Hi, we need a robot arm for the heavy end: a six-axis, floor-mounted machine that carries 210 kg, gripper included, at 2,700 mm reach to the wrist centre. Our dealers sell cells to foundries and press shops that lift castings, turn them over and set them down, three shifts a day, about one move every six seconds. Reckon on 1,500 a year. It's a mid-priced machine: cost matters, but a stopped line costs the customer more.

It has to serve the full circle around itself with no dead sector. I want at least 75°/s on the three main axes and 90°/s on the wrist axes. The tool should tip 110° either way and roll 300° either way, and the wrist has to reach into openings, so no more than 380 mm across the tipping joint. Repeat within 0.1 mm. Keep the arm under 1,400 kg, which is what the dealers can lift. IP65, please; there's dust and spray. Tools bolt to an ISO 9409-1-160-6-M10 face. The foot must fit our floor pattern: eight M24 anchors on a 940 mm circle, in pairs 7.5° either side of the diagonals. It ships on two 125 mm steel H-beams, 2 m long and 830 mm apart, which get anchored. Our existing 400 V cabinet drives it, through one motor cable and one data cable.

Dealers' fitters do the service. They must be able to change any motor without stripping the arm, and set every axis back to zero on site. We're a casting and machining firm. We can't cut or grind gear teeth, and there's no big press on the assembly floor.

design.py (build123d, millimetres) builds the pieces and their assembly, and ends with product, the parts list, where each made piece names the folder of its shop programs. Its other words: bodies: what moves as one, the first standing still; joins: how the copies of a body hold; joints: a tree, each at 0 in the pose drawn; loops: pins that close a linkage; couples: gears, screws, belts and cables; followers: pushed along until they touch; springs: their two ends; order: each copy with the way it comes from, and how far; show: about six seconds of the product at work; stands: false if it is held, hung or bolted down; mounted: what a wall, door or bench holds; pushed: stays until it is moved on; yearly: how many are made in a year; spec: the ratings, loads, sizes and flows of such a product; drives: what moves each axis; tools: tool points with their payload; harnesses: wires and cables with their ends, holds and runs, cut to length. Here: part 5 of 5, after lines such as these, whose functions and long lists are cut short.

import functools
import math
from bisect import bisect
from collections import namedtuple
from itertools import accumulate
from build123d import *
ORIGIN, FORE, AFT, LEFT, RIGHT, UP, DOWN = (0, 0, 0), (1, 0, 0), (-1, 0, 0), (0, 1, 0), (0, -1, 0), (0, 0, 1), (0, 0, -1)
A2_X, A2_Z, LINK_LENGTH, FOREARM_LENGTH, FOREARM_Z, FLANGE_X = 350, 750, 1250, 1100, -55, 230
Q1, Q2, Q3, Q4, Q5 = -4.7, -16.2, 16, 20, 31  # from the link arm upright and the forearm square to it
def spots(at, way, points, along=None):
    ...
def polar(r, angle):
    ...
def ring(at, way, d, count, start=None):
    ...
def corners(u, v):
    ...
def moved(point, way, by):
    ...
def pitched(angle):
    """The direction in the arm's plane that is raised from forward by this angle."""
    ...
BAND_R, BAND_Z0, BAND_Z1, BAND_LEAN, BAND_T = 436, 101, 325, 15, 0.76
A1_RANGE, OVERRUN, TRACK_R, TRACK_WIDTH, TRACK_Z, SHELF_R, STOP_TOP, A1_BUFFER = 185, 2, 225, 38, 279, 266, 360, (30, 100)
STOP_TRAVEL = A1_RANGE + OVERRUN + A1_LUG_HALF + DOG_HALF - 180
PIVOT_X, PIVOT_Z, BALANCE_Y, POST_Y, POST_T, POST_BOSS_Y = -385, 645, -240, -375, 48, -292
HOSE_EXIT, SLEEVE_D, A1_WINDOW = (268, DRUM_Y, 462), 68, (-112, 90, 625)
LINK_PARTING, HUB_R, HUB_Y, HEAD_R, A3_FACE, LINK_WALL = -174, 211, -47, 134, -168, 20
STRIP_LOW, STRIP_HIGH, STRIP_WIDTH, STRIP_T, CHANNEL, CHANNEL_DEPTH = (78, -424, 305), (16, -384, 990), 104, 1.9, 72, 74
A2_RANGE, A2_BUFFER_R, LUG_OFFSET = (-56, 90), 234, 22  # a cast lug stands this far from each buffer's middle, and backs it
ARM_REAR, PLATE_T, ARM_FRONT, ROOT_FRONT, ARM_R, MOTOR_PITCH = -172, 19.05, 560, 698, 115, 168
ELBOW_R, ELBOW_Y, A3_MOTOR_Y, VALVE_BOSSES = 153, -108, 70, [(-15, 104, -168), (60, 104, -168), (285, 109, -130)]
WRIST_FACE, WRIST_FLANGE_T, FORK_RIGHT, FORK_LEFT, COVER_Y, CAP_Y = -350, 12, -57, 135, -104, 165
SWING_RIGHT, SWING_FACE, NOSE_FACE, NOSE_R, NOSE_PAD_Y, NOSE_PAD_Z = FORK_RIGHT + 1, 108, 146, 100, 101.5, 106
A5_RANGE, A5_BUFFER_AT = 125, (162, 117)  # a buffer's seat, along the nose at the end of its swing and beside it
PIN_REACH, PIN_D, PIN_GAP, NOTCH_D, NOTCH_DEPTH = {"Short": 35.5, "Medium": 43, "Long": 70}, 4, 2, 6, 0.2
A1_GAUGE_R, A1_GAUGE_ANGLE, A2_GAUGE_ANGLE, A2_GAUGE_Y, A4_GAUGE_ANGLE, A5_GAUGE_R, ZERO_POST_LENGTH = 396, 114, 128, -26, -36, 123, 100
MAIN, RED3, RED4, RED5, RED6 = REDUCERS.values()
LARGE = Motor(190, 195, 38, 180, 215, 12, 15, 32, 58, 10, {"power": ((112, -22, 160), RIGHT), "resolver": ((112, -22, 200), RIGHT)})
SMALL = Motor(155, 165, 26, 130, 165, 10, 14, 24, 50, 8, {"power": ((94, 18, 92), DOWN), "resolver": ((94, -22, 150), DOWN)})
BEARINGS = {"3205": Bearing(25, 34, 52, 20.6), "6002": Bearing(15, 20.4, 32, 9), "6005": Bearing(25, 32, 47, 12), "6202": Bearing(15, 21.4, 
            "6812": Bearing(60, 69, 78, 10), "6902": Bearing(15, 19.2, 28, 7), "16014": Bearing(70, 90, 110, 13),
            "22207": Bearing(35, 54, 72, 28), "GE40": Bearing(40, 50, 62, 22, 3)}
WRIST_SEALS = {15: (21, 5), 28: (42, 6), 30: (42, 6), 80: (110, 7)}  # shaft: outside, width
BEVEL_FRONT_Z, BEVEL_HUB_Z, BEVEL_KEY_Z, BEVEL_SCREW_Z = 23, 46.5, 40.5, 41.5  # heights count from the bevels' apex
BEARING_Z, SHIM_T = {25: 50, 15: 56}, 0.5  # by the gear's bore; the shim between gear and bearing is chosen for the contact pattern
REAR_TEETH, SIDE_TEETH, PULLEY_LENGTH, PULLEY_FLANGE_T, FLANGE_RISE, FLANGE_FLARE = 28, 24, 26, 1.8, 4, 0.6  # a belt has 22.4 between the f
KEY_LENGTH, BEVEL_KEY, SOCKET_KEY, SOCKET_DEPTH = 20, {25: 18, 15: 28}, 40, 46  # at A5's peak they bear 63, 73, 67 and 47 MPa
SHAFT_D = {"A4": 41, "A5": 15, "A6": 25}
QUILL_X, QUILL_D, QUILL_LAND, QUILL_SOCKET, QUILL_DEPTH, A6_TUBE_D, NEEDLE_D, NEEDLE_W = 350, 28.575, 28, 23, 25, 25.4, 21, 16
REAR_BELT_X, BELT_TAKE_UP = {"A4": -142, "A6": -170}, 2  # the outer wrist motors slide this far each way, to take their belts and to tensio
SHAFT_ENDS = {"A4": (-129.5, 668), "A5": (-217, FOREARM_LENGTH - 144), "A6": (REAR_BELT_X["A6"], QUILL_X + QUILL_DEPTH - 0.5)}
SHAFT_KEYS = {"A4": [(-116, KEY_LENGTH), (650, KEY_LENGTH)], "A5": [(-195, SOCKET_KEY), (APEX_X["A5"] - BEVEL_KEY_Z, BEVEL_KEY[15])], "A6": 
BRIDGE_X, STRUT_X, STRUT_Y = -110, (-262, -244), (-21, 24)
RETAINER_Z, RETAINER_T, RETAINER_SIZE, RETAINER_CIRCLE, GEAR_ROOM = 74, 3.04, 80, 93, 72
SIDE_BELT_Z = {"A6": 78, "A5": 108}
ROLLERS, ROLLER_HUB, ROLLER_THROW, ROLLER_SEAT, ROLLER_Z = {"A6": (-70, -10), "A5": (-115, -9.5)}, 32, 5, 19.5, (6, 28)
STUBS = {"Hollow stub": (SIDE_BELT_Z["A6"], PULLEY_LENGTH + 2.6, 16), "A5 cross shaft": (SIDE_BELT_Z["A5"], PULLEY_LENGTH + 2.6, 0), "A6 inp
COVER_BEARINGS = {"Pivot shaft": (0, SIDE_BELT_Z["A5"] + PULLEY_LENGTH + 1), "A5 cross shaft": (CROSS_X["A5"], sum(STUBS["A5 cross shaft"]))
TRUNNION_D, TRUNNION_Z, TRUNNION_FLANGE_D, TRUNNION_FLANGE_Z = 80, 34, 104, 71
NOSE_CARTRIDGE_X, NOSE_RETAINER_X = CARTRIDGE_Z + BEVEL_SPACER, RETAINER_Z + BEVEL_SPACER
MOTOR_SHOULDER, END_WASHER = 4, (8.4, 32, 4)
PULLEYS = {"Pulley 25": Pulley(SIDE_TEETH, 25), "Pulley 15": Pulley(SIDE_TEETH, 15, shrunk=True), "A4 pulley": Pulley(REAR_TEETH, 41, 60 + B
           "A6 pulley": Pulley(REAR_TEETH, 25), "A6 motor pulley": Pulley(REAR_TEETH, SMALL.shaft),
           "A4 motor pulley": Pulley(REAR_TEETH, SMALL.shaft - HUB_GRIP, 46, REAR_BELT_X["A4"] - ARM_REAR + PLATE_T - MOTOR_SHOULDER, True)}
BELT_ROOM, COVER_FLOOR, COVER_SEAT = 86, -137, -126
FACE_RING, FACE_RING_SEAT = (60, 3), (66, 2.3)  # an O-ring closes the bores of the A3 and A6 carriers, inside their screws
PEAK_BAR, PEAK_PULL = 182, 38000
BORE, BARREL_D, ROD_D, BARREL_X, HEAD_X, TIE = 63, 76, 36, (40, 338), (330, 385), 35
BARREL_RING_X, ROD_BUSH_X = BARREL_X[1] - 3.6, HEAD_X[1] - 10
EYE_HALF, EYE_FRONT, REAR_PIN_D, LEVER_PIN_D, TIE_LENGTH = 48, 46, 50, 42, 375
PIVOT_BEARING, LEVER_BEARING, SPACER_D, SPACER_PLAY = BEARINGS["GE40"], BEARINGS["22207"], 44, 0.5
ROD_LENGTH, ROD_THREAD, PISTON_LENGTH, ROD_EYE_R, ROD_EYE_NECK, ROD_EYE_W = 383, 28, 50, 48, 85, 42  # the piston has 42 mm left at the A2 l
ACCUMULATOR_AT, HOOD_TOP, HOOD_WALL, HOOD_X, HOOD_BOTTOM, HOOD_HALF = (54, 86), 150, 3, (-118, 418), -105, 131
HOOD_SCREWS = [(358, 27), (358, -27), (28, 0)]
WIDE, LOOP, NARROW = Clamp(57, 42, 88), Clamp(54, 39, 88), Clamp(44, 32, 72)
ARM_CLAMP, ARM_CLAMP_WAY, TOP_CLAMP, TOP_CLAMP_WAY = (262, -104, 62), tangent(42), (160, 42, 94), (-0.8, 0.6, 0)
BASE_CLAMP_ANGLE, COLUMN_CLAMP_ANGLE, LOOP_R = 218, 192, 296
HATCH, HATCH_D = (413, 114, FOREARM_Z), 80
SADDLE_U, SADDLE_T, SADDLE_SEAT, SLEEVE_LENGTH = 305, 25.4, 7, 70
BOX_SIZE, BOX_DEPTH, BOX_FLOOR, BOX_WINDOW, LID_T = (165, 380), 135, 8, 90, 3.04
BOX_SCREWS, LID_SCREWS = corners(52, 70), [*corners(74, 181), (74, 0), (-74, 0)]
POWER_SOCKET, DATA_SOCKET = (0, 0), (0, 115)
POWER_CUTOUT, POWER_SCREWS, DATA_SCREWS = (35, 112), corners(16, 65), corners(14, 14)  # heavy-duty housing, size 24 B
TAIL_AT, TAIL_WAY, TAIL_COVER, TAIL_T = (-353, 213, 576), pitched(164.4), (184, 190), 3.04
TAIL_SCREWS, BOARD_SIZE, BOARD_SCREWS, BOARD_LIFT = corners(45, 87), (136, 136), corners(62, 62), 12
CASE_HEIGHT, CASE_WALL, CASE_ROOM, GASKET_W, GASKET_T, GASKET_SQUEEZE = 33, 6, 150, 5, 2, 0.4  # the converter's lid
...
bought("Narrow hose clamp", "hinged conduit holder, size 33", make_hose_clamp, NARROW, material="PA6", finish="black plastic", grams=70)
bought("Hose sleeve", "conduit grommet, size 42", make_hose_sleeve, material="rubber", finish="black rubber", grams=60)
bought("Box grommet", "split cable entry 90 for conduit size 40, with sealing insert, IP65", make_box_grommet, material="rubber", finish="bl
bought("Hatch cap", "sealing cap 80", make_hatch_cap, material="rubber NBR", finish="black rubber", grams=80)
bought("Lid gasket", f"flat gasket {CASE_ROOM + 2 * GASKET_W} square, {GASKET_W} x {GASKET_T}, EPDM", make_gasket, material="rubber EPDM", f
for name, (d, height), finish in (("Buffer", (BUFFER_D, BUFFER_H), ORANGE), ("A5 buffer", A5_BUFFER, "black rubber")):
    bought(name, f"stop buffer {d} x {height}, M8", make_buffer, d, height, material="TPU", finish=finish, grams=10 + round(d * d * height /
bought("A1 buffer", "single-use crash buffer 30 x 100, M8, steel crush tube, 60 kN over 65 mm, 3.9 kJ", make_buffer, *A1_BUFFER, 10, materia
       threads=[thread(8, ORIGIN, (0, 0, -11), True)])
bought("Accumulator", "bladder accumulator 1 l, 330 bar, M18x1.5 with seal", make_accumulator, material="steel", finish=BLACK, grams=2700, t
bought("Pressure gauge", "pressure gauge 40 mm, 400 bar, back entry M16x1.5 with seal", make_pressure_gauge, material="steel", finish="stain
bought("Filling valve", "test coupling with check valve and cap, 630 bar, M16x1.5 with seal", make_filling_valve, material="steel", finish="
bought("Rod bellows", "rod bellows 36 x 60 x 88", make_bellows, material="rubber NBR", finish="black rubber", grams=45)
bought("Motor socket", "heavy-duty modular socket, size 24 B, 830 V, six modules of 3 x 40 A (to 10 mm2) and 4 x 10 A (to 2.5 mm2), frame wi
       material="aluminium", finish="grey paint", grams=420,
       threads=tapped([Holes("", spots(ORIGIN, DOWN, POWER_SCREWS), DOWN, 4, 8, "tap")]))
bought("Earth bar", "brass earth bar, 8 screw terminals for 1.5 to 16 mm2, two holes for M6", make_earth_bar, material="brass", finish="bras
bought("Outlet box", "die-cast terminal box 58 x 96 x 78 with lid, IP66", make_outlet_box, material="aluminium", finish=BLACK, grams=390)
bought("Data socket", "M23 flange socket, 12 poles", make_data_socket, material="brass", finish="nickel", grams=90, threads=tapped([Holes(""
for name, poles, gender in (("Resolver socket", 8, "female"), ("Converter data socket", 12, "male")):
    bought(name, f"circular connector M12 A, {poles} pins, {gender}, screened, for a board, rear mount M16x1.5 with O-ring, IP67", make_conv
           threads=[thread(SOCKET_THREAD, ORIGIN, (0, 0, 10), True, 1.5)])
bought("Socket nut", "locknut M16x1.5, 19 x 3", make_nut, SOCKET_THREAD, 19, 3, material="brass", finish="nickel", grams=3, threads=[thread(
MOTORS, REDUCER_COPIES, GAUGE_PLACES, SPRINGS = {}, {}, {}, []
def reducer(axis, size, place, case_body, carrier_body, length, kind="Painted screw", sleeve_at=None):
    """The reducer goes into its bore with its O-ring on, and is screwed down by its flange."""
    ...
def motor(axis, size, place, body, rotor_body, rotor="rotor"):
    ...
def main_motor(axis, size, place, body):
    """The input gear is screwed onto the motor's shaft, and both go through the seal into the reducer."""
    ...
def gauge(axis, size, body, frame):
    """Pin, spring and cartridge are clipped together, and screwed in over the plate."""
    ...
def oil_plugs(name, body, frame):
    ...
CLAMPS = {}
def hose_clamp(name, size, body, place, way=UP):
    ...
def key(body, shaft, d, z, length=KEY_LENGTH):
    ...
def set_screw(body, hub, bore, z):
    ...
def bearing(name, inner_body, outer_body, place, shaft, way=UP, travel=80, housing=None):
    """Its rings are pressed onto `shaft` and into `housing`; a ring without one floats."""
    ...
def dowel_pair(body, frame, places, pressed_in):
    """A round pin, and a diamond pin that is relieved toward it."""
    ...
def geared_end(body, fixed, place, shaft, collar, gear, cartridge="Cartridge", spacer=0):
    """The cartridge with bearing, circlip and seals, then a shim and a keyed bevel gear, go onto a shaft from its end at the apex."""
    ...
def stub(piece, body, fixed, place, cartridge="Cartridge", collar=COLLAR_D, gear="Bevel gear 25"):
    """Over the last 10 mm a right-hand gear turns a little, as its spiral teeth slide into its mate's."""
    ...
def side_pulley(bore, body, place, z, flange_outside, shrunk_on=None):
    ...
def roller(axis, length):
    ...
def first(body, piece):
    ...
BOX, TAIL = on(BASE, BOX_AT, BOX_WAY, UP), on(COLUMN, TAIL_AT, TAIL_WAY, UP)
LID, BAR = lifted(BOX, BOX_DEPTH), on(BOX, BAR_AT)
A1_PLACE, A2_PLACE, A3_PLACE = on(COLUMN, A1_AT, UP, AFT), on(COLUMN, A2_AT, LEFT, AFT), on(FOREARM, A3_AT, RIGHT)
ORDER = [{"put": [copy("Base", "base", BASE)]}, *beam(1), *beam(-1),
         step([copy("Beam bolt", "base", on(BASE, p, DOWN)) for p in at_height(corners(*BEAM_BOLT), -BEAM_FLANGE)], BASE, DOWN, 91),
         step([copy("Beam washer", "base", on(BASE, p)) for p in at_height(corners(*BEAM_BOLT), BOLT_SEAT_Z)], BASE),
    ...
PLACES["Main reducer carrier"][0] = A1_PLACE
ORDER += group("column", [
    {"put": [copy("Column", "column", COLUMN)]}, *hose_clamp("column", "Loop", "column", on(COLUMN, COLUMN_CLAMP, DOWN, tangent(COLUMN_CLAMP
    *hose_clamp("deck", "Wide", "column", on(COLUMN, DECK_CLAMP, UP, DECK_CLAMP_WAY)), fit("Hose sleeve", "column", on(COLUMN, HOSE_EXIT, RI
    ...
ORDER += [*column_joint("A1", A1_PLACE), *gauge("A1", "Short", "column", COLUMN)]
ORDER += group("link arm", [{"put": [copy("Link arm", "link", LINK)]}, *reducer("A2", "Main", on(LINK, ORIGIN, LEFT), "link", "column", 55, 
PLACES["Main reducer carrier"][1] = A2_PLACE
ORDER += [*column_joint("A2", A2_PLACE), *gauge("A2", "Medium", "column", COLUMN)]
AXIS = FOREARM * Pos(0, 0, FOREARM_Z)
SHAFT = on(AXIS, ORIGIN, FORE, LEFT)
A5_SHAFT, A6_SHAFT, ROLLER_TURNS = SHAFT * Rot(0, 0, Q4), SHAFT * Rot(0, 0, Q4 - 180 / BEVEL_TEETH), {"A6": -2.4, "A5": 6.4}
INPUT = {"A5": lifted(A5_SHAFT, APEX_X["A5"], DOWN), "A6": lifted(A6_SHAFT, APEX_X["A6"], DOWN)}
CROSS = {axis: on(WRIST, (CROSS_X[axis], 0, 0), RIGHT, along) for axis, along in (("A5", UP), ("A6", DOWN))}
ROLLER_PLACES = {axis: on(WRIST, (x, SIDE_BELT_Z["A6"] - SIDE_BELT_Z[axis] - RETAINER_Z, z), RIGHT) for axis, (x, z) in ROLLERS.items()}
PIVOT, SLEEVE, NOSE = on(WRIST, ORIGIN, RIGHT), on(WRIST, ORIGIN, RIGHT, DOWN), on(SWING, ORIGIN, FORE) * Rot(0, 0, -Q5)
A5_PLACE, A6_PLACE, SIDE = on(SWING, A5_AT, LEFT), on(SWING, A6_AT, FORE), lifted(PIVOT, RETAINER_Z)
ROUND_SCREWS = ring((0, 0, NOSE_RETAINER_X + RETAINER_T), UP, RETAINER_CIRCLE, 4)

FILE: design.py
SWING_STEPS = [
    {"put": [copy("Swing housing", "swing", SWING)]}, bearing("16014", "wrist", "swing", lifted(PIVOT, TRUNNION_Z), None, housing="Swing housing-1"),
    fit("Shaft seal 80", "swing", lifted(PIVOT, -SWING_RIGHT - 0.5, DOWN), DOWN, pressed_in="Swing housing-1"),
    *stub("A6 input shaft", "A6 input", "swing", NOSE, collar=None, gear="Bevel gear 25 left"),  # oil passes this bearing to the A6 reducer
    fit("Square retainer", "swing", on(SWING, (NOSE_RETAINER_X, 0, 0), FORE), travel=90), screws(5, 12, "swing", on(SWING, ORIGIN, FORE), ROUND_SCREWS, kind="Button screw"),
    *reducer("A6", "A6", A6_PLACE, "swing", "flange", 35, sleeve_at=("A6 input", lifted(NOSE, A6_AT[0]))),
    *reducer("A5", "A5", A5_PLACE, "swing", "wrist", 30, sleeve_at=("A5 input", on(WRIST, A5_AT, LEFT))),
    *group("tool flange", [{"put": [copy("Tool flange", "flange", A6_PLACE)]}, fit("Face O-ring", "flange", lifted(A6_PLACE, FACE_RING_SEAT[1] / 2), DOWN, 10)], A6_PLACE, UP, 60),
    screws(10, 40, "flange", A6_PLACE, TOOL_CUTS[1].spots), *gauge("A6", "Short", "swing", SWING), *oil_plugs("A6", "swing", SWING)]
PLACES["A5 reducer carrier"][0] = on(WRIST, A5_AT, LEFT)
STRUT_BEARING, CAP = lifted(INPUT["A5"], BEARING_Z[15]), on(WRIST, (0, CAP_Y, 0), LEFT)
WRIST_STEPS = [
    {"put": [copy("Wrist body", "wrist", WRIST)]}, *[fit("A5 buffer", "wrist", on(WRIST, *seat), travel=25) for seat in A5_BUFFERS], *group("swing", SWING_STEPS, WRIST, FORE),
    *group("wrist cap", [{"put": [copy("Wrist cap", "wrist", CAP)]}, fit("Cap O-ring", "wrist", lifted(CAP, CAP_RING_Z), DOWN, 10)], CAP, UP, 60),
    screws(5, 16, "wrist", WRIST, [moved(p, LEFT, CAP_T) for p in CAP_SCREWS], LEFT, "Painted screw"),
    screws(10, 50, "wrist", WRIST, ring((0, CAP_Y, 0), LEFT, RED5.carrier_circle, RED5.carrier_count), LEFT, "Painted screw"),
    bearing("6902", "A5 shaft", "wrist", lifted(A5_SHAFT, SHAFT_ENDS["A5"][1], DOWN), None, UP, 215, "Wrist body-1"),
    by_way_of(fit("Bevel gear 15", "A5 shaft", INPUT["A5"]), WRIST, (FORE, 32), (RIGHT, 145)),  # through the cross shaft's bore
    *group("A5 shaft", [{"put": [copy("A5 long shaft", "A5 shaft", A5_SHAFT)]}, bearing("6002", "A5 shaft", "wrist", STRUT_BEARING, "A5 long shaft-1", DOWN, 120, "Wrist body-1"),
                        fit("Shim 15", "A5 shaft", lifted(STRUT_BEARING, 0, DOWN), travel=110), key("A5 shaft", INPUT["A5"], 15, BEVEL_KEY_Z, BEVEL_KEY[15])], WRIST, AFT),
    fit("Bore circlip 32", "wrist", lifted(STRUT_BEARING, BEARINGS["6002"].width + 0.1), travel=1080), set_screw("A5 shaft", INPUT["A5"], 15, BEVEL_SCREW_Z),
    *group("A6 shaft", [{"put": [copy("A6 quill", "A6 shaft", A6_SHAFT)]}, fit("Needle bearing", "A6 shaft", lifted(A6_SHAFT, NEEDLE_X), DOWN, pressed_in="A6 quill-1"),
                        fit("A6 long shaft", "A6 shaft", A6_SHAFT, DOWN, pressed_in="A6 quill-1"), fit("Shaft seal 15", "A6 shaft", lifted(A6_SHAFT, QUILL_END - WRIST_SEALS[15][1]), pressed_in="A6 quill-1"),
                        *geared_end("A6 shaft", "wrist", INPUT["A6"], "A6 quill-1", QUILL_LAND, "Bevel gear 25 left")], WRIST, AFT, 1040),
    *stub("Hollow stub", "A6 cross shaft", "wrist", CROSS["A6"]), *stub("A5 cross shaft", "A5 cross shaft", "wrist", CROSS["A5"]), *stub("Hollow stub", "A6 sleeve", "wrist", SLEEVE, "Trunnion"),
    fit("Stub plug", "A6 cross shaft", lifted(CROSS["A6"], SIDE_BELT_Z["A6"] + 14), pressed_in="Hollow stub-1"),
    fit("Shaft seal 15", "A6 sleeve", lifted(PIVOT, sum(STUBS["Hollow stub"][:2]), DOWN), DOWN, pressed_in="Hollow stub-2"),
    fit("Cross retainer", "wrist", SIDE, travel=80), screws(5, 12, "wrist", SIDE, at_height(CROSS_SCREWS, RETAINER_T), kind="Button screw"),
    screws(5, 16, "wrist", PIVOT, TRUNNION_CUTS[0].spots, kind="Button screw"),
    *side_pulley(25, "A6 cross shaft", CROSS["A6"], SIDE_BELT_Z["A6"], False), fit("A6 belt", "wrist", on(PIVOT, (0, 0, SIDE_BELT_Z["A6"]), UP, AFT), travel=80),
    *side_pulley(25, "A6 sleeve", SLEEVE, SIDE_BELT_Z["A6"], True), *roller("A6", 35),
    *group("A5 input", [{"put": [copy("Pivot shaft", "A5 input", PIVOT)]}, key("A5 input", PIVOT, 15, PIVOT_KEY), *side_pulley(15, "A5 input", PIVOT, SIDE_BELT_Z["A5"], False, "Pivot shaft-1")], PIVOT),
    fit("A5 belt", "wrist", on(PIVOT, (0, 0, SIDE_BELT_Z["A5"]), UP, AFT)), *side_pulley(25, "A5 cross shaft", CROSS["A5"], SIDE_BELT_Z["A5"], True),
    fit("Roller post", "wrist", on(WRIST, roller_screw("A5", RETAINER_Z), RIGHT)), *roller("A5", 65),
    *[bearing("6202", body, "wrist", lifted(place, COVER_BEARINGS[piece][1]), f"{piece}-1") for piece, body, place in (("Pivot shaft", "A5 input", PIVOT), ("A5 cross shaft", "A5 cross shaft", CROSS["A5"]))],
    *dowel_pair("wrist", PIVOT, at_height(COVER_DOWELS, -COVER_Y - 10), "Wrist body-1"),
    fit("Wrist cover", "wrist", WRIST, RIGHT), screws(6, 30, "wrist", PIVOT, at_height(COVER_SCREWS, -COVER_SEAT), kind="Painted screw"), fit("Painted plug", "wrist", on(WRIST, *COVER_PLUG), travel=20),
    fit("Wrist dowel", "wrist", on(WRIST, (WRIST_FACE + WRIST_DOWEL[1] / 2, *WRIST_DOWEL_AT), AFT, (0, *WRIST_DOWEL_AT)), travel=15, pressed_in="Wrist body-1"),
    *gauge("A5", "Medium", "wrist", WRIST), *oil_plugs("A5", "wrist", WRIST)]

# ---------------------------------------------------------------- forearm
ROOT, PLATE = on(AXIS, (ARM_FRONT, 0, 0), FORE), on(FOREARM, PLATE_AT, AFT)
WRIST_MOTORS = {axis: on(AXIS, (ARM_REAR - PLATE_T, 0, z), AFT) for axis, z in (("A4", MOTOR_PITCH), ("A5", 0), ("A6", -MOTOR_PITCH))}

def rear_pulley(axis, shaft):
    """The pulley on a long shaft, flange forward."""
    body, piece, hub = f"{axis} shaft", f"{axis} pulley", lifted(shaft, REAR_BELT_X[axis] + PULLEY_LENGTH, DOWN)
    return [key(body, shaft, SHAFT_D[axis], *SHAFT_KEYS[axis][0]), fit(piece, body, hub, travel=130), set_screw(body, hub, SHAFT_D[axis], pulley_cuts(piece)[0].spots[0][2])]


def rear_belt(axis):
    return fit("Rear belt", "forearm", on(AXIS, (REAR_BELT_X[axis], 0, 0), FORE, UP if axis == "A4" else DOWN), DOWN, 100)


def belt_motor(axis):
    """A wrist motor with its pulley, flange to the rear; the belt is led onto it, and gauged, through the plate's middle bore."""
    body, hub, piece = f"{axis} rotor", lifted(WRIST_MOTORS[axis], ARM_REAR - PLATE_T - REAR_BELT_X[axis], DOWN), f"{axis} motor pulley"
    parts = motor(axis, "Small", WRIST_MOTORS[axis], "forearm", body)
    if PULLEYS[piece].shrunk:
        steps = [fit(piece, body, hub, pressed_in=parts[1]), fit("End washer", body, lifted(hub, PULLEY_LENGTH)), screws(8, 45, body, hub, [(0, 0, PULLEY_LENGTH + END_WASHER[2])])]
    else:
        steps = [fit(piece, body, hub), set_screw(body, hub, SMALL.shaft, PULLEY_LENGTH / 2)]
    return [*group(f"{axis} motor", [{"put": parts}, *steps], WRIST_MOTORS[axis], UP, 110), wrist_motor_screws(axis)]


def wrist_motor_screws(axis):
    return {**screws(10, 30, "forearm", WRIST_MOTORS[axis], ring((0, 0, SMALL.flange_t), UP, SMALL.circle, 4)), "travel": 220}


def wrist_screw(at):
    """With its washer on, it comes sideways over its hole. A torque wrench whose flat head holds a 25 mm hexagon bit tightens it to 38 N m under the casting's swell."""
    seat = on(WRIST, at, FORE)
    steps = [{"put": screws(8, 25, "wrist", seat, [(0, 0, WRIST_WASHER_T)], kind="Painted screw")["put"]}, fit("Wrist washer", "wrist", seat, DOWN, 26)]
    built, move = group(f"wrist screw {len(PLACES['Wrist washer'])}", steps, seat)
    return [built, by_way_of(move, WRIST, (FORE, 24), ((0, at[1] * (at[1] > -40), at[2]), 60))]


FOREARM_STEPS = [
    {"put": [copy("Forearm", "forearm", FOREARM)]}, fit("Shaft seal", "forearm", on(FOREARM, (0, -48.5, 0), RIGHT), travel=80, pressed_in="Forearm-1"),
    *reducer("A3", "A3", A3_PLACE, "forearm", "link", 45), fit("Wrist root", "forearm", ROOT),
    *reducer("A4", "A4", on(FOREARM, A4_AT, FORE), "forearm", "wrist", 170, sleeve_at=("A4 shaft", lifted(SHAFT, A4_AT[0]))),
    *group("wrist", WRIST_STEPS, FOREARM, FORE, 1000), *[move for at in WRIST_SCREWS for move in wrist_screw(at)],
    *group("A4 shaft", [{"put": [copy("A4 long shaft", "A4 shaft", SHAFT)]}, *rear_pulley("A4", SHAFT),
                        bearing("6812", "A4 shaft", "forearm", lifted(SHAFT, BRIDGE_X), "A4 pulley-1", UP, 790, "Forearm-1"), key("A4 shaft", SHAFT, SHAFT_D["A4"], *SHAFT_KEYS["A4"][1]),
                        bearing("6005", "A6 shaft", "A4 shaft", lifted(SHAFT, REAR_BELT_X["A4"]), None, DOWN, 20, "A4 pulley-1")], FOREARM, AFT, 880),
    rear_belt("A4"), fit("Circlip 25", "A6 shaft", lifted(SHAFT, REAR_BELT_X["A6"] + PULLEY_LENGTH), DOWN), *rear_pulley("A6", A6_SHAFT), rear_belt("A6"),
    key("A5 shaft", A5_SHAFT, 15, *SHAFT_KEYS["A5"][0]),
    *dowel_pair("forearm", PLATE, at_height(PLATE_DOWELS, -10), "Forearm-1"),
    fit("Motor plate", "forearm", PLATE), screws(8, 25, "forearm", PLATE, at_height(PLATE_SCREWS, PLATE_T - 9)),
    *belt_motor("A4"), *belt_motor("A6"), step(motor("A5", "Small", WRIST_MOTORS["A5"], "forearm", "A5 shaft", "hollow rotor"), PLATE, UP, 220), wrist_motor_screws("A5"),
    *main_motor("A3", "A3", on(FOREARM, (0, A3_MOTOR_Y, 0), LEFT, AFT), "forearm"), fit("Hatch cap", "forearm", on(FOREARM, HATCH, LEFT), pressed_in="Forearm-1"),
    *[fit("Buffer", "forearm", on(FOREARM, *buffer), travel=14) for buffer in A3_BUFFERS],
    *hose_clamp("arm", "Flared", "forearm", on(FOREARM, ARM_CLAMP, UP, ARM_CLAMP_WAY)), *hose_clamp("top", "Narrow", "forearm", on(FOREARM, TOP_CLAMP, UP, TOP_CLAMP_WAY)),
    *gauge("A3", "Long", "forearm", FOREARM), *gauge("A4", "Short", "forearm", ROOT), *oil_plugs("A3", "forearm", FOREARM), *oil_plugs("A4", "forearm", ROOT)]
PLACES["Small motor hollow rotor"][0] = WRIST_MOTORS["A5"] * Rot(0, 0, -Q4)
HEAD = on(LINK, (0, A3_FACE, LINK_LENGTH), RIGHT)
PLACES["A3 reducer carrier"][0], PLACES["A4 reducer carrier"][0] = HEAD, on(WRIST, (WRIST_FACE, 0, 0), FORE)
HEAD_SCREWS = ring((0, 0, A3_FACE - HEAD_RECESS_Y), UP, RED3.carrier_circle, RED3.carrier_count)
ORDER += [fit("Elbow dowel", "link", on(HEAD, (*HEAD_DOWEL_AT, HEAD_DOWEL[1] / 2), DOWN, (*HEAD_DOWEL_AT, 0)), pressed_in="Link arm-1"), fit("Face O-ring", "link", lifted(HEAD, FACE_RING_SEAT[1] / 2), DOWN),
          *group("forearm", FOREARM_STEPS, FOREARM, LEFT), step([copy("Carrier washer", "link", on(HEAD, p)) for p in HEAD_SCREWS], HEAD),
          screws(RED3.carrier_screw, 65, "link", HEAD, [moved(p, UP, WASHER_T) for p in HEAD_SCREWS], kind="Painted screw")]

# ---------------------------------------------------------------- counterbalance
PISTON, LEVER_PLACE = on(ROD, (-ROD_EYE_NECK - ROD_LENGTH, 0, 0), FORE), on(LINK, LEVER_SEAT, RIGHT)
REAR_EYE, FRONT_EYE = on(CYLINDER, (0, -PIVOT_BEARING.width / 2, 0), LEFT), on(ROD, (0, LEVER_BEARING.width / 2, 0), RIGHT)
ORDER += group("counterbalance", [
    {"put": [copy("Cylinder head", "cylinder", CYLINDER)]},
    fit("Rod bush", "cylinder", on(CYLINDER, (ROD_BUSH_X, 0, 0), AFT), pressed_in="Cylinder head-1"), fit("Rod seal", "cylinder", on(CYLINDER, (BARREL_X[1] + 7, 0, 0), AFT), pressed_in="Cylinder head-1"),
    fit("Rod wiper", "cylinder", on(CYLINDER, (HEAD_X[1] - 8, 0, 0), FORE), pressed_in="Cylinder head-1"),
    *group("piston", [{"put": [copy("Piston rod", "rod", PISTON)]}, fit("Piston", "rod", PISTON, DOWN),
                      *[fit(piece, "rod", lifted(PISTON, PISTON_GROOVES[k][0]), DOWN, pressed_in="Piston-1" if k == 1 else None)
                        for piece, k in (("Guide band", 2), ("Piston seal", 1), ("Guide band", 0))]], CYLINDER, AFT, 220),
    *group("barrel", [{"put": [copy("Barrel", "cylinder", on(CYLINDER, ORIGIN, FORE))]}, fit("Barrel seal", "cylinder", on(CYLINDER, (BARREL_RING_X, 0, 0), FORE))], CYLINDER, AFT, 290),
    fit("Cylinder eye", "cylinder", CYLINDER, AFT),
    bearing("GE40", "column", "cylinder", REAR_EYE, None, housing="Cylinder eye-1"), fit("Bore circlip 62", "cylinder", lifted(REAR_EYE, PIVOT_BEARING.width)),
    step([copy("Tie rod", "cylinder", on(CYLINDER, p, FORE)) for p in spots((HEAD_X[1] + 14, 0, 0), FORE, corners(TIE, TIE))], CYLINDER, FORE, 360),
    step([copy("Tie nut", "cylinder", on(CYLINDER, p, FORE)) for p in spots((HEAD_X[1], 0, 0), FORE, corners(TIE, TIE))], CYLINDER, FORE),
    fit("Rod bellows", "cylinder", on(CYLINDER, (HEAD_X[1] - 3, 0, 0), FORE), travel=160, pressed_in="Cylinder head-1"), fit("Rod eye", "rod", ROD, FORE),
    bearing("22207", "link", "rod", FRONT_EYE, None, housing="Rod eye-1"), fit("Bore circlip 72", "rod", lifted(FRONT_EYE, LEVER_BEARING.width)),
    fit("Lever spacer", "link", lifted(FRONT_EYE, 0, DOWN), travel=20),
    step([copy("Accumulator", "cylinder", on(CYLINDER, (HEAD_X[0], s * ACCUMULATOR_AT[0], ACCUMULATOR_AT[1]), AFT)) for s in (1, -1)], CYLINDER, AFT, 15),
    fit("Pressure gauge", "cylinder", on(CYLINDER, (GALLERY_X, 80, ACCUMULATOR_AT[1]), LEFT)), fit("Oil plug", "cylinder", on(CYLINDER, (GALLERY_X, 0, HOOD_TOP - 5))),
    fit("Filling valve", "cylinder", on(CYLINDER, (GALLERY_X, -80, ACCUMULATOR_AT[1]), RIGHT)), fit("Hood standoff", "cylinder", on(CYLINDER, (*HOOD_SCREWS[2], EYE_HALF)))], CYLINDER, pitched(140), 260)
ORDER += [fit("Pivot pin", "column", on(COLUMN, (PIVOT_X, POST_Y - POST_T + 2, PIVOT_Z), LEFT), DOWN, 240, "Column-1"),
          fit("Circlip 40", "column", lifted(REAR_EYE, PIVOT_BEARING.width + PIVOT_BEARING.proud), travel=40),
          fit("Lever pin", "link", LEVER_PLACE, travel=120), screws(6, 20, "link", LEVER_PLACE, LEVER_PIN_CUTS[1].spots),
          fit("Hood", "cylinder", CYLINDER, travel=270), step([copy("Hood washer", "cylinder", on(CYLINDER, p)) for p in at_height(HOOD_SCREWS, HOOD_TOP + HOOD_WALL)], CYLINDER),
          screws(6, 12, "cylinder", CYLINDER, at_height(HOOD_SCREWS, HOOD_TOP + HOOD_WALL + 1.6), kind="Button screw")]

# ---------------------------------------------------------------- guides for the harness, and covers over it
CHANNEL_PLACE = LINK * STRIP_PLANE.location
SADDLES = [on(CHANNEL_PLACE, (s * SADDLE_U, 0, 0), FORE, LEFT) for s in (-1, 1)]
PANEL, BOARD = lifted(TAIL, TAIL_T), lifted(TAIL, TAIL_T + BOARD_LIFT)
SOCKET_PLACES = [on(PANEL, (*p, 0), DOWN) for p in BOARD_SOCKETS]
SOCKETS = [copy("Resolver socket" if k < 6 else "Converter data socket", "column", place) for k, place in enumerate(SOCKET_PLACES)]
JOINS += [[socket, "Converter board-1", "solder"] for socket in SOCKETS]
ORDER += [step([copy("Hose saddle", "link", place) for place in SADDLES], CHANNEL_PLACE, UP, 80),
          screws(5, 16, "link", CHANNEL_PLACE, [(s * SADDLE_U, 0, SADDLE_SEAT - CHANNEL_DEPTH) for s in (-1, 1)], kind="Button screw"),
          screws(6, 8, "link", CHANNEL_PLACE, [moved(LINK_EARTH, UP, RING_T)], kind="Earth screw"),
          # once the cable loop is laid, the liner's shells go on from the sides, and the open band is sprung round them
          *[fit("Band liner", "base", BASE * Rot(Z=s * LINER_HALF), FORE, 420) for s in (1, -1)], {"put": [copy("Band", "base", BASE)], "in_place": "opened"},
          *[screws(6, 25, "base", BASE, [band_point(a, BAND_T)[0]], band_point(a)[1], "Button screw") for a in BAND_SCREWS],
          fit("Channel strip", "link", CHANNEL_PLACE), screws(5, 10, "link", CHANNEL_PLACE, at_height(STRIP_SCREWS, STRIP_T), kind="Button screw"),
          *group("converter", [{"put": [copy("Tail cover", "column", TAIL)]}, step([copy("Board standoff", "column", on(PANEL, p)) for p in at_height(BOARD_SCREWS, 0)], TAIL),
                               screws(4, 8, "column", TAIL, at_height(BOARD_SCREWS, 0), DOWN, "Button screw"),
                               *group("board", [{"put": [copy("Converter board", "column", BOARD)]}, step(SOCKETS, BOARD, DOWN, 10)], BOARD, UP, 40),
                               screws(4, 6, "column", BOARD, at_height(BOARD_SCREWS, BOARD_T), kind="Button screw"),
                               step([copy("Socket nut", "column", lifted(place, TAIL_T)) for place in SOCKET_PLACES], TAIL, DOWN, 12)], TAIL, UP, 60),
          fit("Lid gasket", "column", PANEL), fit("Converter lid", "column", PANEL), screws(5, 40, "column", PANEL, at_height(TAIL_SCREWS, CASE_HEIGHT - 6)),
          *group("sockets", [{"put": [copy("Connector plate", "base", LID)]}, fit("Motor socket", "base", lifted(LID, LID_T)), fit("Data socket", "base", on(LID, (*DATA_SOCKET, LID_T))),
                             screws(4, 10, "base", LID, at_height(POWER_SCREWS + shifted(DATA_SCREWS, DATA_SOCKET), 0), DOWN, "Button screw"),
                             screws(6, 8, "base", LID, [moved(PLATE_EARTH, DOWN, RING_T)], DOWN, "Earth screw")], LID, UP, 60),
          screws(5, 12, "base", LID, at_height(LID_SCREWS, LID_T), kind="Button screw")]


# ================================================================ joints and drives
def hinge(name, fixed, moves, frame, way=UP, limits=None, pose=0):
    joint = {"name": name, "type": "hinge", "on": fixed, "moves": moves, "at": point(frame), "axis": heading(frame, way)}
    return {**joint, "range": [limit - pose for limit in limits]} if limits else joint


JOINTS = [hinge("A1", "base", "column", COLUMN, UP, (-185, 185), Q1), hinge("A2", "column", "link", LINK, LEFT, A2_RANGE, Q2), hinge("A3", "link", "forearm", FOREARM, LEFT, (-209, 65), Q3),
          hinge("A4", "forearm", "wrist", WRIST, FORE, (-350, 350), Q4), hinge("A5", "wrist", "swing", SWING, LEFT, (-A5_RANGE, A5_RANGE), Q5), hinge("A6", "swing", "flange", A6_PLACE, UP, (-350, 350)),
          hinge("cylinder", "column", "cylinder", CYLINDER, LEFT), {**hinge("rod", "cylinder", "rod", ROD, FORE), "type": "slide"},
          *[hinge(f"{axis} rotor", body, f"{axis} rotor", MOTORS[axis][1]) for axis, body in (("A1", "column"), ("A2", "column"), ("A3", "forearm"), ("A4", "forearm"), ("A6", "forearm"))],
          *[hinge(body, fixed, body, place) for body, fixed, place in (
              ("A4 shaft", "forearm", lifted(SHAFT, BRIDGE_X, DOWN)), ("A5 input", "wrist", PIVOT), ("A5 cross shaft", "wrist", CROSS["A5"]), ("A5 shaft", "wrist", INPUT["A5"]),
              ("A6 input", "swing", NOSE), ("A6 sleeve", "swing", PIVOT), ("A6 cross shaft", "wrist", CROSS["A6"]), ("A6 shaft", "wrist", INPUT["A6"]))],
          *[hinge(f"{axis} roller", "wrist", f"{axis} roller", place) for axis, place in ROLLER_PLACES.items()],
          hinge("trailing stop", "base", "trailing stop", lifted(BASE, TRACK_Z), UP, (-STOP_TRAVEL, STOP_TRAVEL)),
          *[{**hinge(f"{axis} gauge", *GAUGE_PLACES[axis], UP, (-PIN_GAP - notch, 0)), "type": "slide", "after": {axis: zero}} for axis, zero, notch in (
              ("A1", 180 - A1_GAUGE_ANGLE - Q1, 1.5), ("A2", -Q2, 1.8), ("A3", -Q3, 1.8), ("A4", -Q4, 1.8), ("A5", -Q5, 1.8), ("A6", 0, 1.8))]]
# where the motor rides on the carrier, the ratio is one less
RATIOS = {"A1": ("A1 rotor", 1 - MAIN.ratio), "A2": ("A2 rotor", MAIN.ratio - 1), "A3": ("A3 rotor", -RED3.ratio), "A4": ("A4 shaft", -RED4.ratio), "A5": ("A5 input", RED5.ratio - 1), "A6": ("A6 input", RED6.ratio)}
belted = lambda follows, drive, belt, wheels=("Pulley", "Pulley"): {"follows": follows, "drive": drive, "between": [first(follows, wheels[0]), first(drive, wheels[1])], "belt": belt}
bevelled = lambda follows, drive: {"follows": follows, "drive": drive, "ratio": -1, "between": [first(follows, "Bevel gear"), first(drive, "Bevel gear")]}
COUPLES = [*[{"follows": body, "drive": axis, "ratio": ratio, "between": [REDUCER_COPIES[axis][-1], REDUCER_COPIES[axis][0 if axis in ("A2", "A5") else 1]], "unit": True} for axis, (body, ratio) in RATIOS.items()],
           belted("A4 rotor", "A4 shaft", "Rear belt-1", ("A4 motor pulley", "A4 pulley")),
           belted("A5 cross shaft", "A5 input", "A5 belt-1"), bevelled("A5 shaft", "A5 cross shaft"),
           bevelled("A6 sleeve", "A6 input"), belted("A6 cross shaft", "A6 sleeve", "A6 belt-1"), bevelled("A6 shaft", "A6 cross shaft"),
           belted("A6 rotor", "A6 shaft", "Rear belt-2", ("A6 motor pulley", "A6 pulley")),
           *[belted(f"{axis} roller", f"{axis} cross shaft", f"{axis} belt-1", ("Roller rim", "Pulley")) for axis in ROLLERS]]
# 26 and 12 N m at the motors, times the ratio, times 0.8 for the gearing
# the A6 motor turns with A4 as well as with A5, and the couples count each shaft from the link before its gear
DRIVES = [{"joint": axis, "by": MOTORS[axis][0][:2], "rated": rated, "peak": peak, "speed": speed, "brake": True, **more} for axis, rated, peak, speed, more in (
    ("A1", 4300, 11000, 86, {}), ("A2", 4300, 11000, 84, {}), ("A3", 4300, 11000, 84, {}), ("A4", 1640, 3700, 100, {}), ("A5", 1500, 3400, 110, {"with": "A4"}), ("A6", 900, 2000, 184, {"with": "A5"}))]


# ================================================================ wiring
# Supply rails, all from the cabinet, which holds the six servo amplifiers, the brake output, the contactors and the stop circuit that cuts both:
#   3 x 400 V from one amplifier for each motor: A1 to A3 14 A (36 A peak) on 4 mm2, A4 to A6 7 A (16 A peak) on 1.5 mm2, through the 40 A contacts of its module in the motor socket and its power cable;
#   24 V, 1 A for each spring-applied brake (1.5 A for A2), on a 1 mm2 pair in the same cable, through two 10 A contacts of that module;
#   24 V, 0.5 A for the converter board, with its RS-422 pairs, through the data socket and the data cable (J7).
# No earth passes a module. The jackets end in the connector box, and each motor's earth core, as large as its phases, has its own terminal on the earth bar;
# 10 mm2 joins the bar to 43, which like 44 is a leading earth contact of the socket's frame. The bar's screws earth box and base, the motors' bare flanges column and forearm;
# link arm and connector plate have earth wires of their own. The fuses are in the cabinet.
# Each resolver and winding sensor reaches its input on the converter board (J1 to J6) by its own cable of four twisted pairs, whose screen ends on the plugs' shells.
def loose(frame, at, way):
    return {"at": point(frame, at), "along": heading(frame, way)}


def motor_plug(axis, socket):
    parts, place, m = MOTORS[axis]
    return {"on": parts[0], "by": "M23 6" if socket == "power" else "M23 12", "at": point(place, m.sockets[socket][0]), "out": heading(place, m.sockets[socket][1]), "keyed": f"marked {axis}"}


def panel_plug(socket, kind, at, **more):
    return {"on": "Connector plate-1", "drawn": socket, "by": kind, "at": point(LID, at), "out": heading(LID, DOWN), "fitted_in_place": True, **more}


def power_cores(k):
    """Net, colour, section and current of each core in the cable of motor k + 1."""
    size, amps = (4, 14) if MOTORS[f"A{k + 1}"][2] is LARGE else (1.5, 7)
    hold = 1.5 if k == 1 else 1  # A2 has the strongest brake
    return [*[(f"{phase}{k + 1}", colour, size, amps) for phase, colour in zip("UVW", ("black", "brown", "grey"))], ("BRAKE+", "red", 1, hold), ("BRAKE-", "blue", 1, hold), ("PE", "green-yellow", size, 0)]


def power_cable(k):
    cores = power_cores(k)
    size = cores[0][2]
    return {"kind": f"4x{size}+2x1 screened robot cable 600 V", "d": {4: 13, 1.5: 10}[size], "from": "jacket ends", "to": f"A{k + 1} power",
            "cores": [[net, str(6 * k + pin), "126453"[pin - 1], f"{colour} {section} mm2", amps] for pin, (net, colour, section, amps) in enumerate(cores, 1)]}


def stripped_cores(k):
    """Beyond the jacket's end, phases and brake pair go on to their module, and the earth to the bar."""
    return [[net, f"jacket ends.{6 * k + pin}", f"earth bar.{k + 1}" if net == "PE" else f"motor socket.{7 * k + pin}", f"{section} mm2 {colour} flex 600 V", amps]
            for pin, (net, colour, section, amps) in enumerate(power_cores(k), 1)]


def signal_cable(start, end, nets, size, d, amps):
    colours = ("white", "brown", "green", "yellow", "grey", "pink", "blue", "red")
    return {"kind": f"{len(nets)}x{size} screened twisted-pair robot cable", "d": d, "from": start, "to": end,
            "cores": [[net, str(pin), str(pin), colour, amps] for pin, (net, colour) in enumerate(zip(nets, colours), 1)]}


def resolver_nets(k):
    return [*[pair + pole for pair in ("EXCA" if k < 4 else "EXCB", f"SIN{k}", f"COS{k}") for pole in "PN"], f"TEMP{k}", "GND"]


def resolver_cable(k):
    return signal_cable(f"J{k}", f"A{k} resolver", resolver_nets(k), 0.14, 5.4, 0.05)


def earth(screw, frame, at, out, way=UP):
    return {"on": screw, "by": "ring M6", "at": point(frame, at), "out": heading(frame, out), "row": heading(frame, way)}


def bar_terminals(start, end):
    at = ((start + end - BAR_WAYS - 1) / 2 * BAR_PITCH, BAR_SIZE[1] / 2, BAR_SIZE[2] / 2)
    return {"on": "Earth bar-1", "by": "ferrule", "at": point(BAR, at), "out": heading(BAR, LEFT), "row": heading(BAR, FORE), "pitch": BAR_PITCH}


def board_plug(k):
    place = SOCKET_PLACES[k - 1]
    return {"on": SOCKETS[k - 1], "by": "M12 8" if k < 7 else "M12 12", "at": point(place, (0, 0, 10)), "out": heading(place), "keyed": f"marked J{k}"}


DATA_NETS = ("+24V", "GND", "TXP", "TXN", "RXP", "RXN")
BASE_LOOP = [point(BASE, (*polar(LOOP_R, angle), z)) for angle, z in ((255, 80), (292, 80), (328, 100), (350, 221), (328, 342), (292, 363), (255, 363), (220, 363))]
# The hose leaves the elbow's holder away from A3, so that its loop stays open at both ends of the range. The holder doesn't swivel, and the loop is longer for it
HARNESSES = [
    {"name": "Cable set", "after": "Earth screw M6x8-1",
     "ends": {"motor socket": panel_plug("Motor socket-1", "heavy-duty 44", (*POWER_SOCKET, LID_T - 10), amps=40), "data socket": panel_plug("Data socket-1", "M23 12", (*DATA_SOCKET, LID_T - 12)),
              "jacket ends": {"by": "strip", **loose(BOX, (0, 0, 25), DOWN)}, "earth bar": bar_terminals(1, BAR_WAYS - 1), "last terminal": bar_terminals(BAR_WAYS, BAR_WAYS),
              "plate earth": earth("Earth screw M6x8-2", LID, PLATE_EARTH, LEFT, DOWN), "link earth": earth("Earth screw M6x8-1", CHANNEL_PLACE, LINK_EARTH, AFT),
              **{f"J{k}": board_plug(k) for k in range(2, 8)}, **{f"{axis} power": motor_plug(axis, "power") for axis in MOTORS},
              **{f"A{k} resolver": motor_plug(f"A{k}", "resolver") for k in range(2, 7)}},

     "holds": {**CLAMPS, "sleeve": {"by": "Hose sleeve-1", **loose(COLUMN, moved(HOSE_EXIT, RIGHT, 28), RIGHT)},
               **{f"{name} saddle": {"by": f"Hose saddle-{k + 1}", **loose(SADDLES[k], (0, -WIDE.bore / 2, 0), UP)} for k, name in enumerate(("low", "high"))},
               "fan": loose(BOX, (0, 0, 69), DOWN), "neck": loose(BOX, (0, 0, -10), DOWN), "riser": loose(COLUMN, (-160, 205, 435), (0.7, 0.35, 0.6)), "tail": loose(COLUMN, (-130, 240, 535), (1, 0, -0.2)),
               "tower": loose(COLUMN, (90, 208, 480), (1, -0.1, 0)), "elbow": loose(FOREARM, (-55, 128, 158), (-0.95, 0.25, -0.15)),
               "upper drop": loose(FOREARM, (-140, 155, 45), DOWN), "lower drop": loose(FOREARM, (-140, 140, -110), DOWN)},
     "runs": [["motor socket", 60, "fan", 45, "jacket ends", 35, "neck"], ["data socket", 185, "neck"], {"via": ["neck", 335, "base", 1560, *BASE_LOOP, "column", 335, point(COLUMN, (-255, 110, 367)), "riser"], "cover": "conduit 40"},
              ["fan", 160, "earth bar"], ["neck", 155, "last terminal"], ["motor socket", 180, "plate earth"], ["low saddle", 115, "link earth"],
              ["riser", 290, point(COLUMN, (-105, 200, 570)), "A1 power"], ["riser", 320, point(COLUMN, (-130, 205, 530)), "J7"], {"via": ["riser", 275, "tower"], "cover": "ties"},
              *[[f"J{k}", 210, "tail"] for k in range(2, 7)], {"via": ["tail", 240, "tower"], "cover": "ties"},
              ["tower", 290, point(COLUMN, (232, 195, 560)), "A2 power"], ["tower", 290, point(COLUMN, (225, 215, 560)), "A2 resolver"], {"via": ["tower", 290, "sleeve"], "cover": "ties"},
              {"via": ["sleeve", 210, "deck", 838, *[point(COLUMN, p) for p in ((133, -288, 470), (150, -370, 560), (200, -385, 800))], "low saddle",
                       2 * SADDLE_U + 1, "high saddle", 905, "arm"], "cover": "conduit 42"},
              {"via": ["arm", 184, "top", 245, "elbow"], "cover": "conduit 33"}, {"via": ["elbow", 155, "upper drop", 160, "lower drop"], "cover": "ties"},
              ["elbow", 190, "A4 power"], ["elbow", 235, "A4 resolver"], ["upper drop", 180, "A5 power"], ["upper drop", 185, "A5 resolver"], ["lower drop", 185, "A6 power"], ["lower drop", 185, "A6 resolver"],
              ["lower drop", 480, point(FOREARM, (-125, 185, -300)), "A3 power"], ["lower drop", 360, point(FOREARM, (-125, 205, -240)), "A3 resolver"]],
     "wires": [*[wire for k in range(6) for wire in stripped_cores(k)], ["PE", "last terminal.1", "link earth.1", "4 mm2 green-yellow flex"],
               ["PE", "motor socket.43", "earth bar.7", "10 mm2 green-yellow flex"], ["PE", "motor socket.44", "plate earth.1", "4 mm2 green-yellow flex"]],
     "cables": [*[power_cable(k) for k in range(6)], *[resolver_cable(k) for k in range(2, 7)],
                signal_cable("data socket", "J7", DATA_NETS, 0.25, 6, 0.5)]},
    {"name": "A1 resolver", "after": "Hood-1", "ends": {"J1": board_plug(1), "A1 resolver": motor_plug("A1", "resolver")},
     "runs": [["J1", 310, point(COLUMN, (-135, 175, 640)), "A1 resolver"]], "cables": [resolver_cable(1)]}]


def copies(piece):
    shape = SHAPES[piece]()
    return [place * shape for place in PLACES[piece]]


if __name__ == "__main__":
    assembly = Compound(children=[
        *copies("Base"),  # Base
        *copies("Column"),  # Column
        *copies("Link arm"),  # Link arm
        *copies("Forearm"),  # Forearm
        *copies("Wrist body"),  # Wrist body
        *copies("Swing housing"),  # Swing housing
        *copies("Wrist cover"),  # Wrist cover
        *copies("Wrist root"),  # Wrist root
        *copies("Motor plate"),  # Motor plate
        *copies("Motor flange"),  # Motor flange
        *copies("Wrist cap"),  # Wrist cap
        *copies("Connector box"),  # Connector box
        *copies("Converter lid"),  # Converter lid
        *copies("Tool flange"),  # Tool flange
        *copies("Cartridge"),  # Cartridge
        *copies("Trunnion"),  # Trunnion
        *copies("Bevel spacer"),  # Bevel spacer
        *copies("Pivot shaft"),  # Pivot shaft
        *copies("A4 long shaft"),  # A4 long shaft
        *copies("A5 long shaft"),  # A5 long shaft
        *copies("A6 long shaft"),  # A6 long shaft
        *copies("A6 quill"),  # A6 quill
        *copies("Roller post"),  # Roller post
        *copies("Trailing stop"),  # Trailing stop
        *copies("Stop keeper"),  # Stop keeper
        *copies("Hollow stub"),  # Hollow stub
        *copies("A5 cross shaft"),  # A5 cross shaft
        *copies("A6 input shaft"),  # A6 input shaft
        *copies("Pulley 25"),  # Pulley 25
        *copies("Pulley 15"),  # Pulley 15
        *copies("A4 pulley"),  # A4 pulley
        *copies("A6 pulley"),  # A6 pulley
        *copies("A6 motor pulley"),  # A6 motor pulley
        *copies("A4 motor pulley"),  # A4 motor pulley
        *copies("Cylinder eye"),  # Cylinder eye
        *copies("Cylinder head"),  # Cylinder head
        *copies("Rod eye"),  # Rod eye
        *copies("Barrel"),  # Barrel
        *copies("Piston rod"),  # Piston rod
        *copies("Piston"),  # Piston
        *copies("Pivot pin"),  # Pivot pin
        *copies("Lever pin"),  # Lever pin
        *copies("Lever spacer"),  # Lever spacer
        *copies("Hood"),  # Hood
        *copies("Beam flange"),  # Beam flange
        *copies("Beam web"),  # Beam web
        *copies("Channel strip"),  # Channel strip
        *copies("Connector plate"),  # Connector plate
        *copies("Tail cover"),  # Tail cover
        *copies("Cross retainer"),  # Cross retainer
        *copies("Square retainer"),  # Square retainer
        *copies("Gauge plate"),  # Gauge plate
        *copies("Band"),  # Band
        *copies("Band liner"),  # Band liner
        *copies("Shoulder strip"),  # Shoulder strip
        *copies("Hose saddle"),  # Hose saddle
        *copies("Gauge cartridge"),  # Gauge cartridge
        *copies("Short gauge pin"),  # Short gauge pin
        *copies("Medium gauge pin"),  # Medium gauge pin
        *copies("Long gauge pin"),  # Long gauge pin
        *copies("Zero post"),  # Zero post
        *copies("Converter board"),  # Converter board
        *copies("Large motor case"),  # Large motor case
        *copies("Large motor stator"),  # Large motor stator
        *copies("Large motor rotor"),  # Large motor rotor
        *copies("Large motor brake"),  # Large motor brake
        *copies("Large motor resolver"),  # Large motor resolver
        *copies("A2 motor case"),  # A2 motor case
        *copies("A2 motor stator"),  # A2 motor stator
        *copies("A2 motor rotor"),  # A2 motor rotor
        *copies("A2 motor brake"),  # A2 motor brake
        *copies("A2 motor resolver"),  # A2 motor resolver
        *copies("Small motor case"),  # Small motor case
        *copies("Small motor stator"),  # Small motor stator
        *copies("Small motor rotor"),  # Small motor rotor
        *copies("Small motor brake"),  # Small motor brake
        *copies("Small motor resolver"),  # Small motor resolver
        *copies("Small motor hollow rotor"),  # Small motor hollow rotor
        *copies("Drained reducer case"),  # Drained reducer case
        *copies("Main reducer case"),  # Main reducer case
        *copies("Main reducer carrier"),  # Main reducer carrier
        *copies("Main reducer bearing"),  # Main reducer bearing
        *copies("Main reducer input gear"),  # Main reducer input gear
        *copies("Main O-ring"),  # Main O-ring
        *copies("A3 reducer case"),  # A3 reducer case
        *copies("A3 reducer carrier"),  # A3 reducer carrier
        *copies("A3 reducer bearing"),  # A3 reducer bearing
        *copies("A3 reducer input gear"),  # A3 reducer input gear
        *copies("A3 O-ring"),  # A3 O-ring
        *copies("A4 reducer seal"),  # A4 reducer seal
        *copies("A4 reducer case"),  # A4 reducer case
        *copies("A4 reducer carrier"),  # A4 reducer carrier
        *copies("A4 reducer bearing"),  # A4 reducer bearing
        *copies("A4 reducer input gear"),  # A4 reducer input gear
        *copies("A4 O-ring"),  # A4 O-ring
        *copies("A5 reducer case"),  # A5 reducer case
        *copies("A5 reducer carrier"),  # A5 reducer carrier
        *copies("A5 reducer bearing"),  # A5 reducer bearing
        *copies("A5 reducer input gear"),  # A5 reducer input gear
        *copies("A5 O-ring"),  # A5 O-ring
        *copies("A6 reducer case"),  # A6 reducer case
        *copies("A6 reducer carrier"),  # A6 reducer carrier
        *copies("A6 reducer bearing"),  # A6 reducer bearing
        *copies("A6 reducer input gear"),  # A6 reducer input gear
        *copies("A6 O-ring"),  # A6 O-ring
        *copies("Bevel gear 25"),  # Bevel gear 25
        *copies("Bevel gear 25 left"),  # Bevel gear 25 left
        *copies("Bevel gear 15"),  # Bevel gear 15
        *copies("Rear belt"),  # Rear belt
        *copies("A5 belt"),  # A5 belt
        *copies("A6 belt"),  # A6 belt
        *copies("Roller hub"),  # Roller hub
        *copies("Roller rim"),  # Roller rim
        *copies("Bearing 3205 inner ring"),  # Bearing 3205 inner ring
        *copies("Bearing 3205 outer ring"),  # Bearing 3205 outer ring
        *copies("Bearing 6002 inner ring"),  # Bearing 6002 inner ring
        *copies("Bearing 6002 outer ring"),  # Bearing 6002 outer ring
        *copies("Bearing 6005 inner ring"),  # Bearing 6005 inner ring
        *copies("Bearing 6005 outer ring"),  # Bearing 6005 outer ring
        *copies("Bearing 6202 inner ring"),  # Bearing 6202 inner ring
        *copies("Bearing 6202 outer ring"),  # Bearing 6202 outer ring
        *copies("Bearing 6812 inner ring"),  # Bearing 6812 inner ring
        *copies("Bearing 6812 outer ring"),  # Bearing 6812 outer ring
        *copies("Bearing 6902 inner ring"),  # Bearing 6902 inner ring
        *copies("Bearing 6902 outer ring"),  # Bearing 6902 outer ring
        *copies("Bearing 16014 inner ring"),  # Bearing 16014 inner ring
        *copies("Bearing 16014 outer ring"),  # Bearing 16014 outer ring
        *copies("Bearing 22207 inner ring"),  # Bearing 22207 inner ring
        *copies("Bearing 22207 outer ring"),  # Bearing 22207 outer ring
        *copies("Bearing GE40 inner ring"),  # Bearing GE40 inner ring
        *copies("Bearing GE40 outer ring"),  # Bearing GE40 outer ring
        *copies("Needle bearing"),  # Needle bearing
        *copies("Shim 15"),  # Shim 15
        *copies("Shim 25"),  # Shim 25
        *copies("Shaft seal 15"),  # Shaft seal 15
        *copies("Shaft seal 28"),  # Shaft seal 28
        *copies("Shaft seal 30"),  # Shaft seal 30
        *copies("Shaft seal 80"),  # Shaft seal 80
        *copies("Face O-ring"),  # Face O-ring
        *copies("Cartridge O-ring"),  # Cartridge O-ring
        *copies("Trunnion O-ring"),  # Trunnion O-ring
        *copies("Cap O-ring"),  # Cap O-ring
        *copies("Rod bush"),  # Rod bush
        *copies("Shaft seal"),  # Shaft seal
        *copies("Screw seal"),  # Screw seal
        *copies("Rod seal"),  # Rod seal
        *copies("Rod wiper"),  # Rod wiper
        *copies("Barrel seal"),  # Barrel seal
        *copies("Stub plug"),  # Stub plug
        *copies("Piston seal"),  # Piston seal
        *copies("Guide band"),  # Guide band
        *copies("Circlip 15"),  # Circlip 15
        *copies("Circlip 25"),  # Circlip 25
        *copies("Circlip 40"),  # Circlip 40
        *copies("Bore circlip 32"),  # Bore circlip 32
        *copies("Bore circlip 52"),  # Bore circlip 52
        *copies("Bore circlip 62"),  # Bore circlip 62
        *copies("Bore circlip 72"),  # Bore circlip 72
        *copies("Pin clip"),  # Pin clip
        *copies("Pin O-ring"),  # Pin O-ring
        *copies("Gauge seal"),  # Gauge seal
        *copies("Gauge spring"),  # Gauge spring
        *copies("Gauge cap"),  # Gauge cap
        *copies("Set screw"),  # Set screw
        *copies("Dowel"),  # Dowel
        *copies("Diamond dowel"),  # Diamond dowel
        *copies("Wrist dowel"),  # Wrist dowel
        *copies("Elbow dowel"),  # Elbow dowel
        *copies("End washer"),  # End washer
        *copies("Wrist washer"),  # Wrist washer
        *copies("Drain plug"),  # Drain plug
        *copies("Oil plug"),  # Oil plug
        *copies("Painted plug"),  # Painted plug
        *copies("Beam bolt"),  # Beam bolt
        *copies("Beam washer"),  # Beam washer
        *copies("Carrier washer"),  # Carrier washer
        *copies("Hood washer"),  # Hood washer
        *copies("Beam nut"),  # Beam nut
        *copies("Tie rod"),  # Tie rod
        *copies("Tie nut"),  # Tie nut
        *copies("Hood standoff"),  # Hood standoff
        *copies("Board standoff"),  # Board standoff
        *copies("Wide hose clamp"),  # Wide hose clamp
        *copies("Flared hose clamp"),  # Flared hose clamp
        *copies("Loop hose clamp"),  # Loop hose clamp
        *copies("Narrow hose clamp"),  # Narrow hose clamp
        *copies("Hose sleeve"),  # Hose sleeve
        *copies("Box grommet"),  # Box grommet
        *copies("Hatch cap"),  # Hatch cap
        *copies("Lid gasket"),  # Lid gasket
        *copies("Buffer"),  # Buffer
        *copies("A5 buffer"),  # A5 buffer
        *copies("A1 buffer"),  # A1 buffer
        *copies("Accumulator"),  # Accumulator
        *copies("Pressure gauge"),  # Pressure gauge
        *copies("Filling valve"),  # Filling valve
        *copies("Rod bellows"),  # Rod bellows
        *copies("Motor socket"),  # Motor socket
        *copies("Earth bar"),  # Earth bar
        *copies("Outlet box"),  # Outlet box
        *copies("Data socket"),  # Data socket
        *copies("Resolver socket"),  # Resolver socket
        *copies("Converter data socket"),  # Converter data socket
        *copies("Socket nut"),  # Socket nut
        *copies("Screw M12x55"),  # Screw M12x55
        *copies("Screw M6x18"),  # Screw M6x18
        *copies("Button screw M10x30"),  # Button screw M10x30
        *copies("Screw M8x25"),  # Screw M8x25
        *copies("Earth screw M6x18"),  # Earth screw M6x18
        *copies("Screw M5x16"),  # Screw M5x16
        *copies("Button screw M5x10"),  # Button screw M5x10
        *copies("Painted screw M12x45"),  # Painted screw M12x45
        *copies("Screw M10x50"),  # Screw M10x50
        *copies("Screw M8x130"),  # Screw M8x130
        *copies("Screw M12x30"),  # Screw M12x30
        *copies("Key 18"),  # Key 18
        *copies("Key"),  # Key
        *copies("Button screw M5x12"),  # Button screw M5x12
        *copies("Painted screw M8x35"),  # Painted screw M8x35
        *copies("Painted screw M8x30"),  # Painted screw M8x30
        *copies("Screw M10x40"),  # Screw M10x40
        *copies("Painted screw M5x16"),  # Painted screw M5x16
        *copies("Painted screw M10x50"),  # Painted screw M10x50
        *copies("Key 28"),  # Key 28
        *copies("Button screw M5x16"),  # Button screw M5x16
        *copies("Screw M8x35"),  # Screw M8x35
        *copies("Screw M8x65"),  # Screw M8x65
        *copies("Painted screw M6x30"),  # Painted screw M6x30
        *copies("Painted screw M10x45"),  # Painted screw M10x45
        *copies("Painted screw M8x170"),  # Painted screw M8x170
        *copies("Painted screw M8x25"),  # Painted screw M8x25
        *copies("Key 40"),  # Key 40
        *copies("Screw M8x45"),  # Screw M8x45
        *copies("Screw M10x30"),  # Screw M10x30
        *copies("Screw M8x170"),  # Screw M8x170
        *copies("Painted screw M16x65"),  # Painted screw M16x65
        *copies("Screw M6x20"),  # Screw M6x20
        *copies("Button screw M6x12"),  # Button screw M6x12
        *copies("Earth screw M6x8"),  # Earth screw M6x8
        *copies("Button screw M6x25"),  # Button screw M6x25
        *copies("Button screw M4x8"),  # Button screw M4x8
        *copies("Button screw M4x6"),  # Button screw M4x6
        *copies("Screw M5x40"),  # Screw M5x40
        *copies("Button screw M4x10"),  # Button screw M4x10
    ])

product = {
    "name": "Six-axis heavy-payload robot arm, 210 kg, 2700 mm",
    "yearly": 1500,
    "pieces": PIECES,
    "bodies": BODIES,
    "joins": JOINS,
    "joints": JOINTS,
    "loops": [{"between": ["rod", "link"], "at": point(ROD), "axis": heading(ROD, LEFT)}],
    "couples": COUPLES,
    "followers": [{"joint": "trailing stop", "between": ["Trailing stop-1", "Column-1"], "pushed": True}],
    "springs": SPRINGS,
    "drives": DRIVES,
    "tools": [{"on": "Tool flange-1", "at": point(SWING, (FLANGE_X, 0, 0)), "payload_kg": 210}],
    "harnesses": HARNESSES,
    "order": ORDER,
    "show": [{"move": {"A1": 55, "A2": 58, "A3": -14, "A4": -20, "A5": 15, "A6": 90}, "seconds": 1.4},
             {"move": {"A1": 10, "A2": 12, "A3": -45, "A4": 70, "A5": -70, "A6": -90}, "seconds": 1.4},
             {"move": {"A1": -70, "A2": 76, "A3": -42, "A4": -20, "A5": 25, "A6": -270}, "seconds": 1.7},
             {"move": {"A1": 0, "A2": 0, "A3": 0, "A4": 0, "A5": 0, "A6": 0}, "seconds": 1.7}],
    "stands": False,
    "mounted": ["Beam flange-1", "Beam flange-3"],  # by floor anchors through the lower flanges
    "spec": {"grams": 1267000 + 95000,  # the robot and its two beams
             "ip": 65, "volts": 400, "mates": [["Tool flange-1", "PCD 160"]],
             "loads": [{"on": "Tool flange-1", "newtons": 2060, "way": DOWN, "at": point(SWING, (FLANGE_X, 0, 0))}, {"in": "Barrel-1", "bar": PEAK_BAR},
                       {"on": "Pivot pin-1", "newtons": PEAK_PULL, "way": heading(CYLINDER, FORE), "at": point(CYLINDER)}]},
}
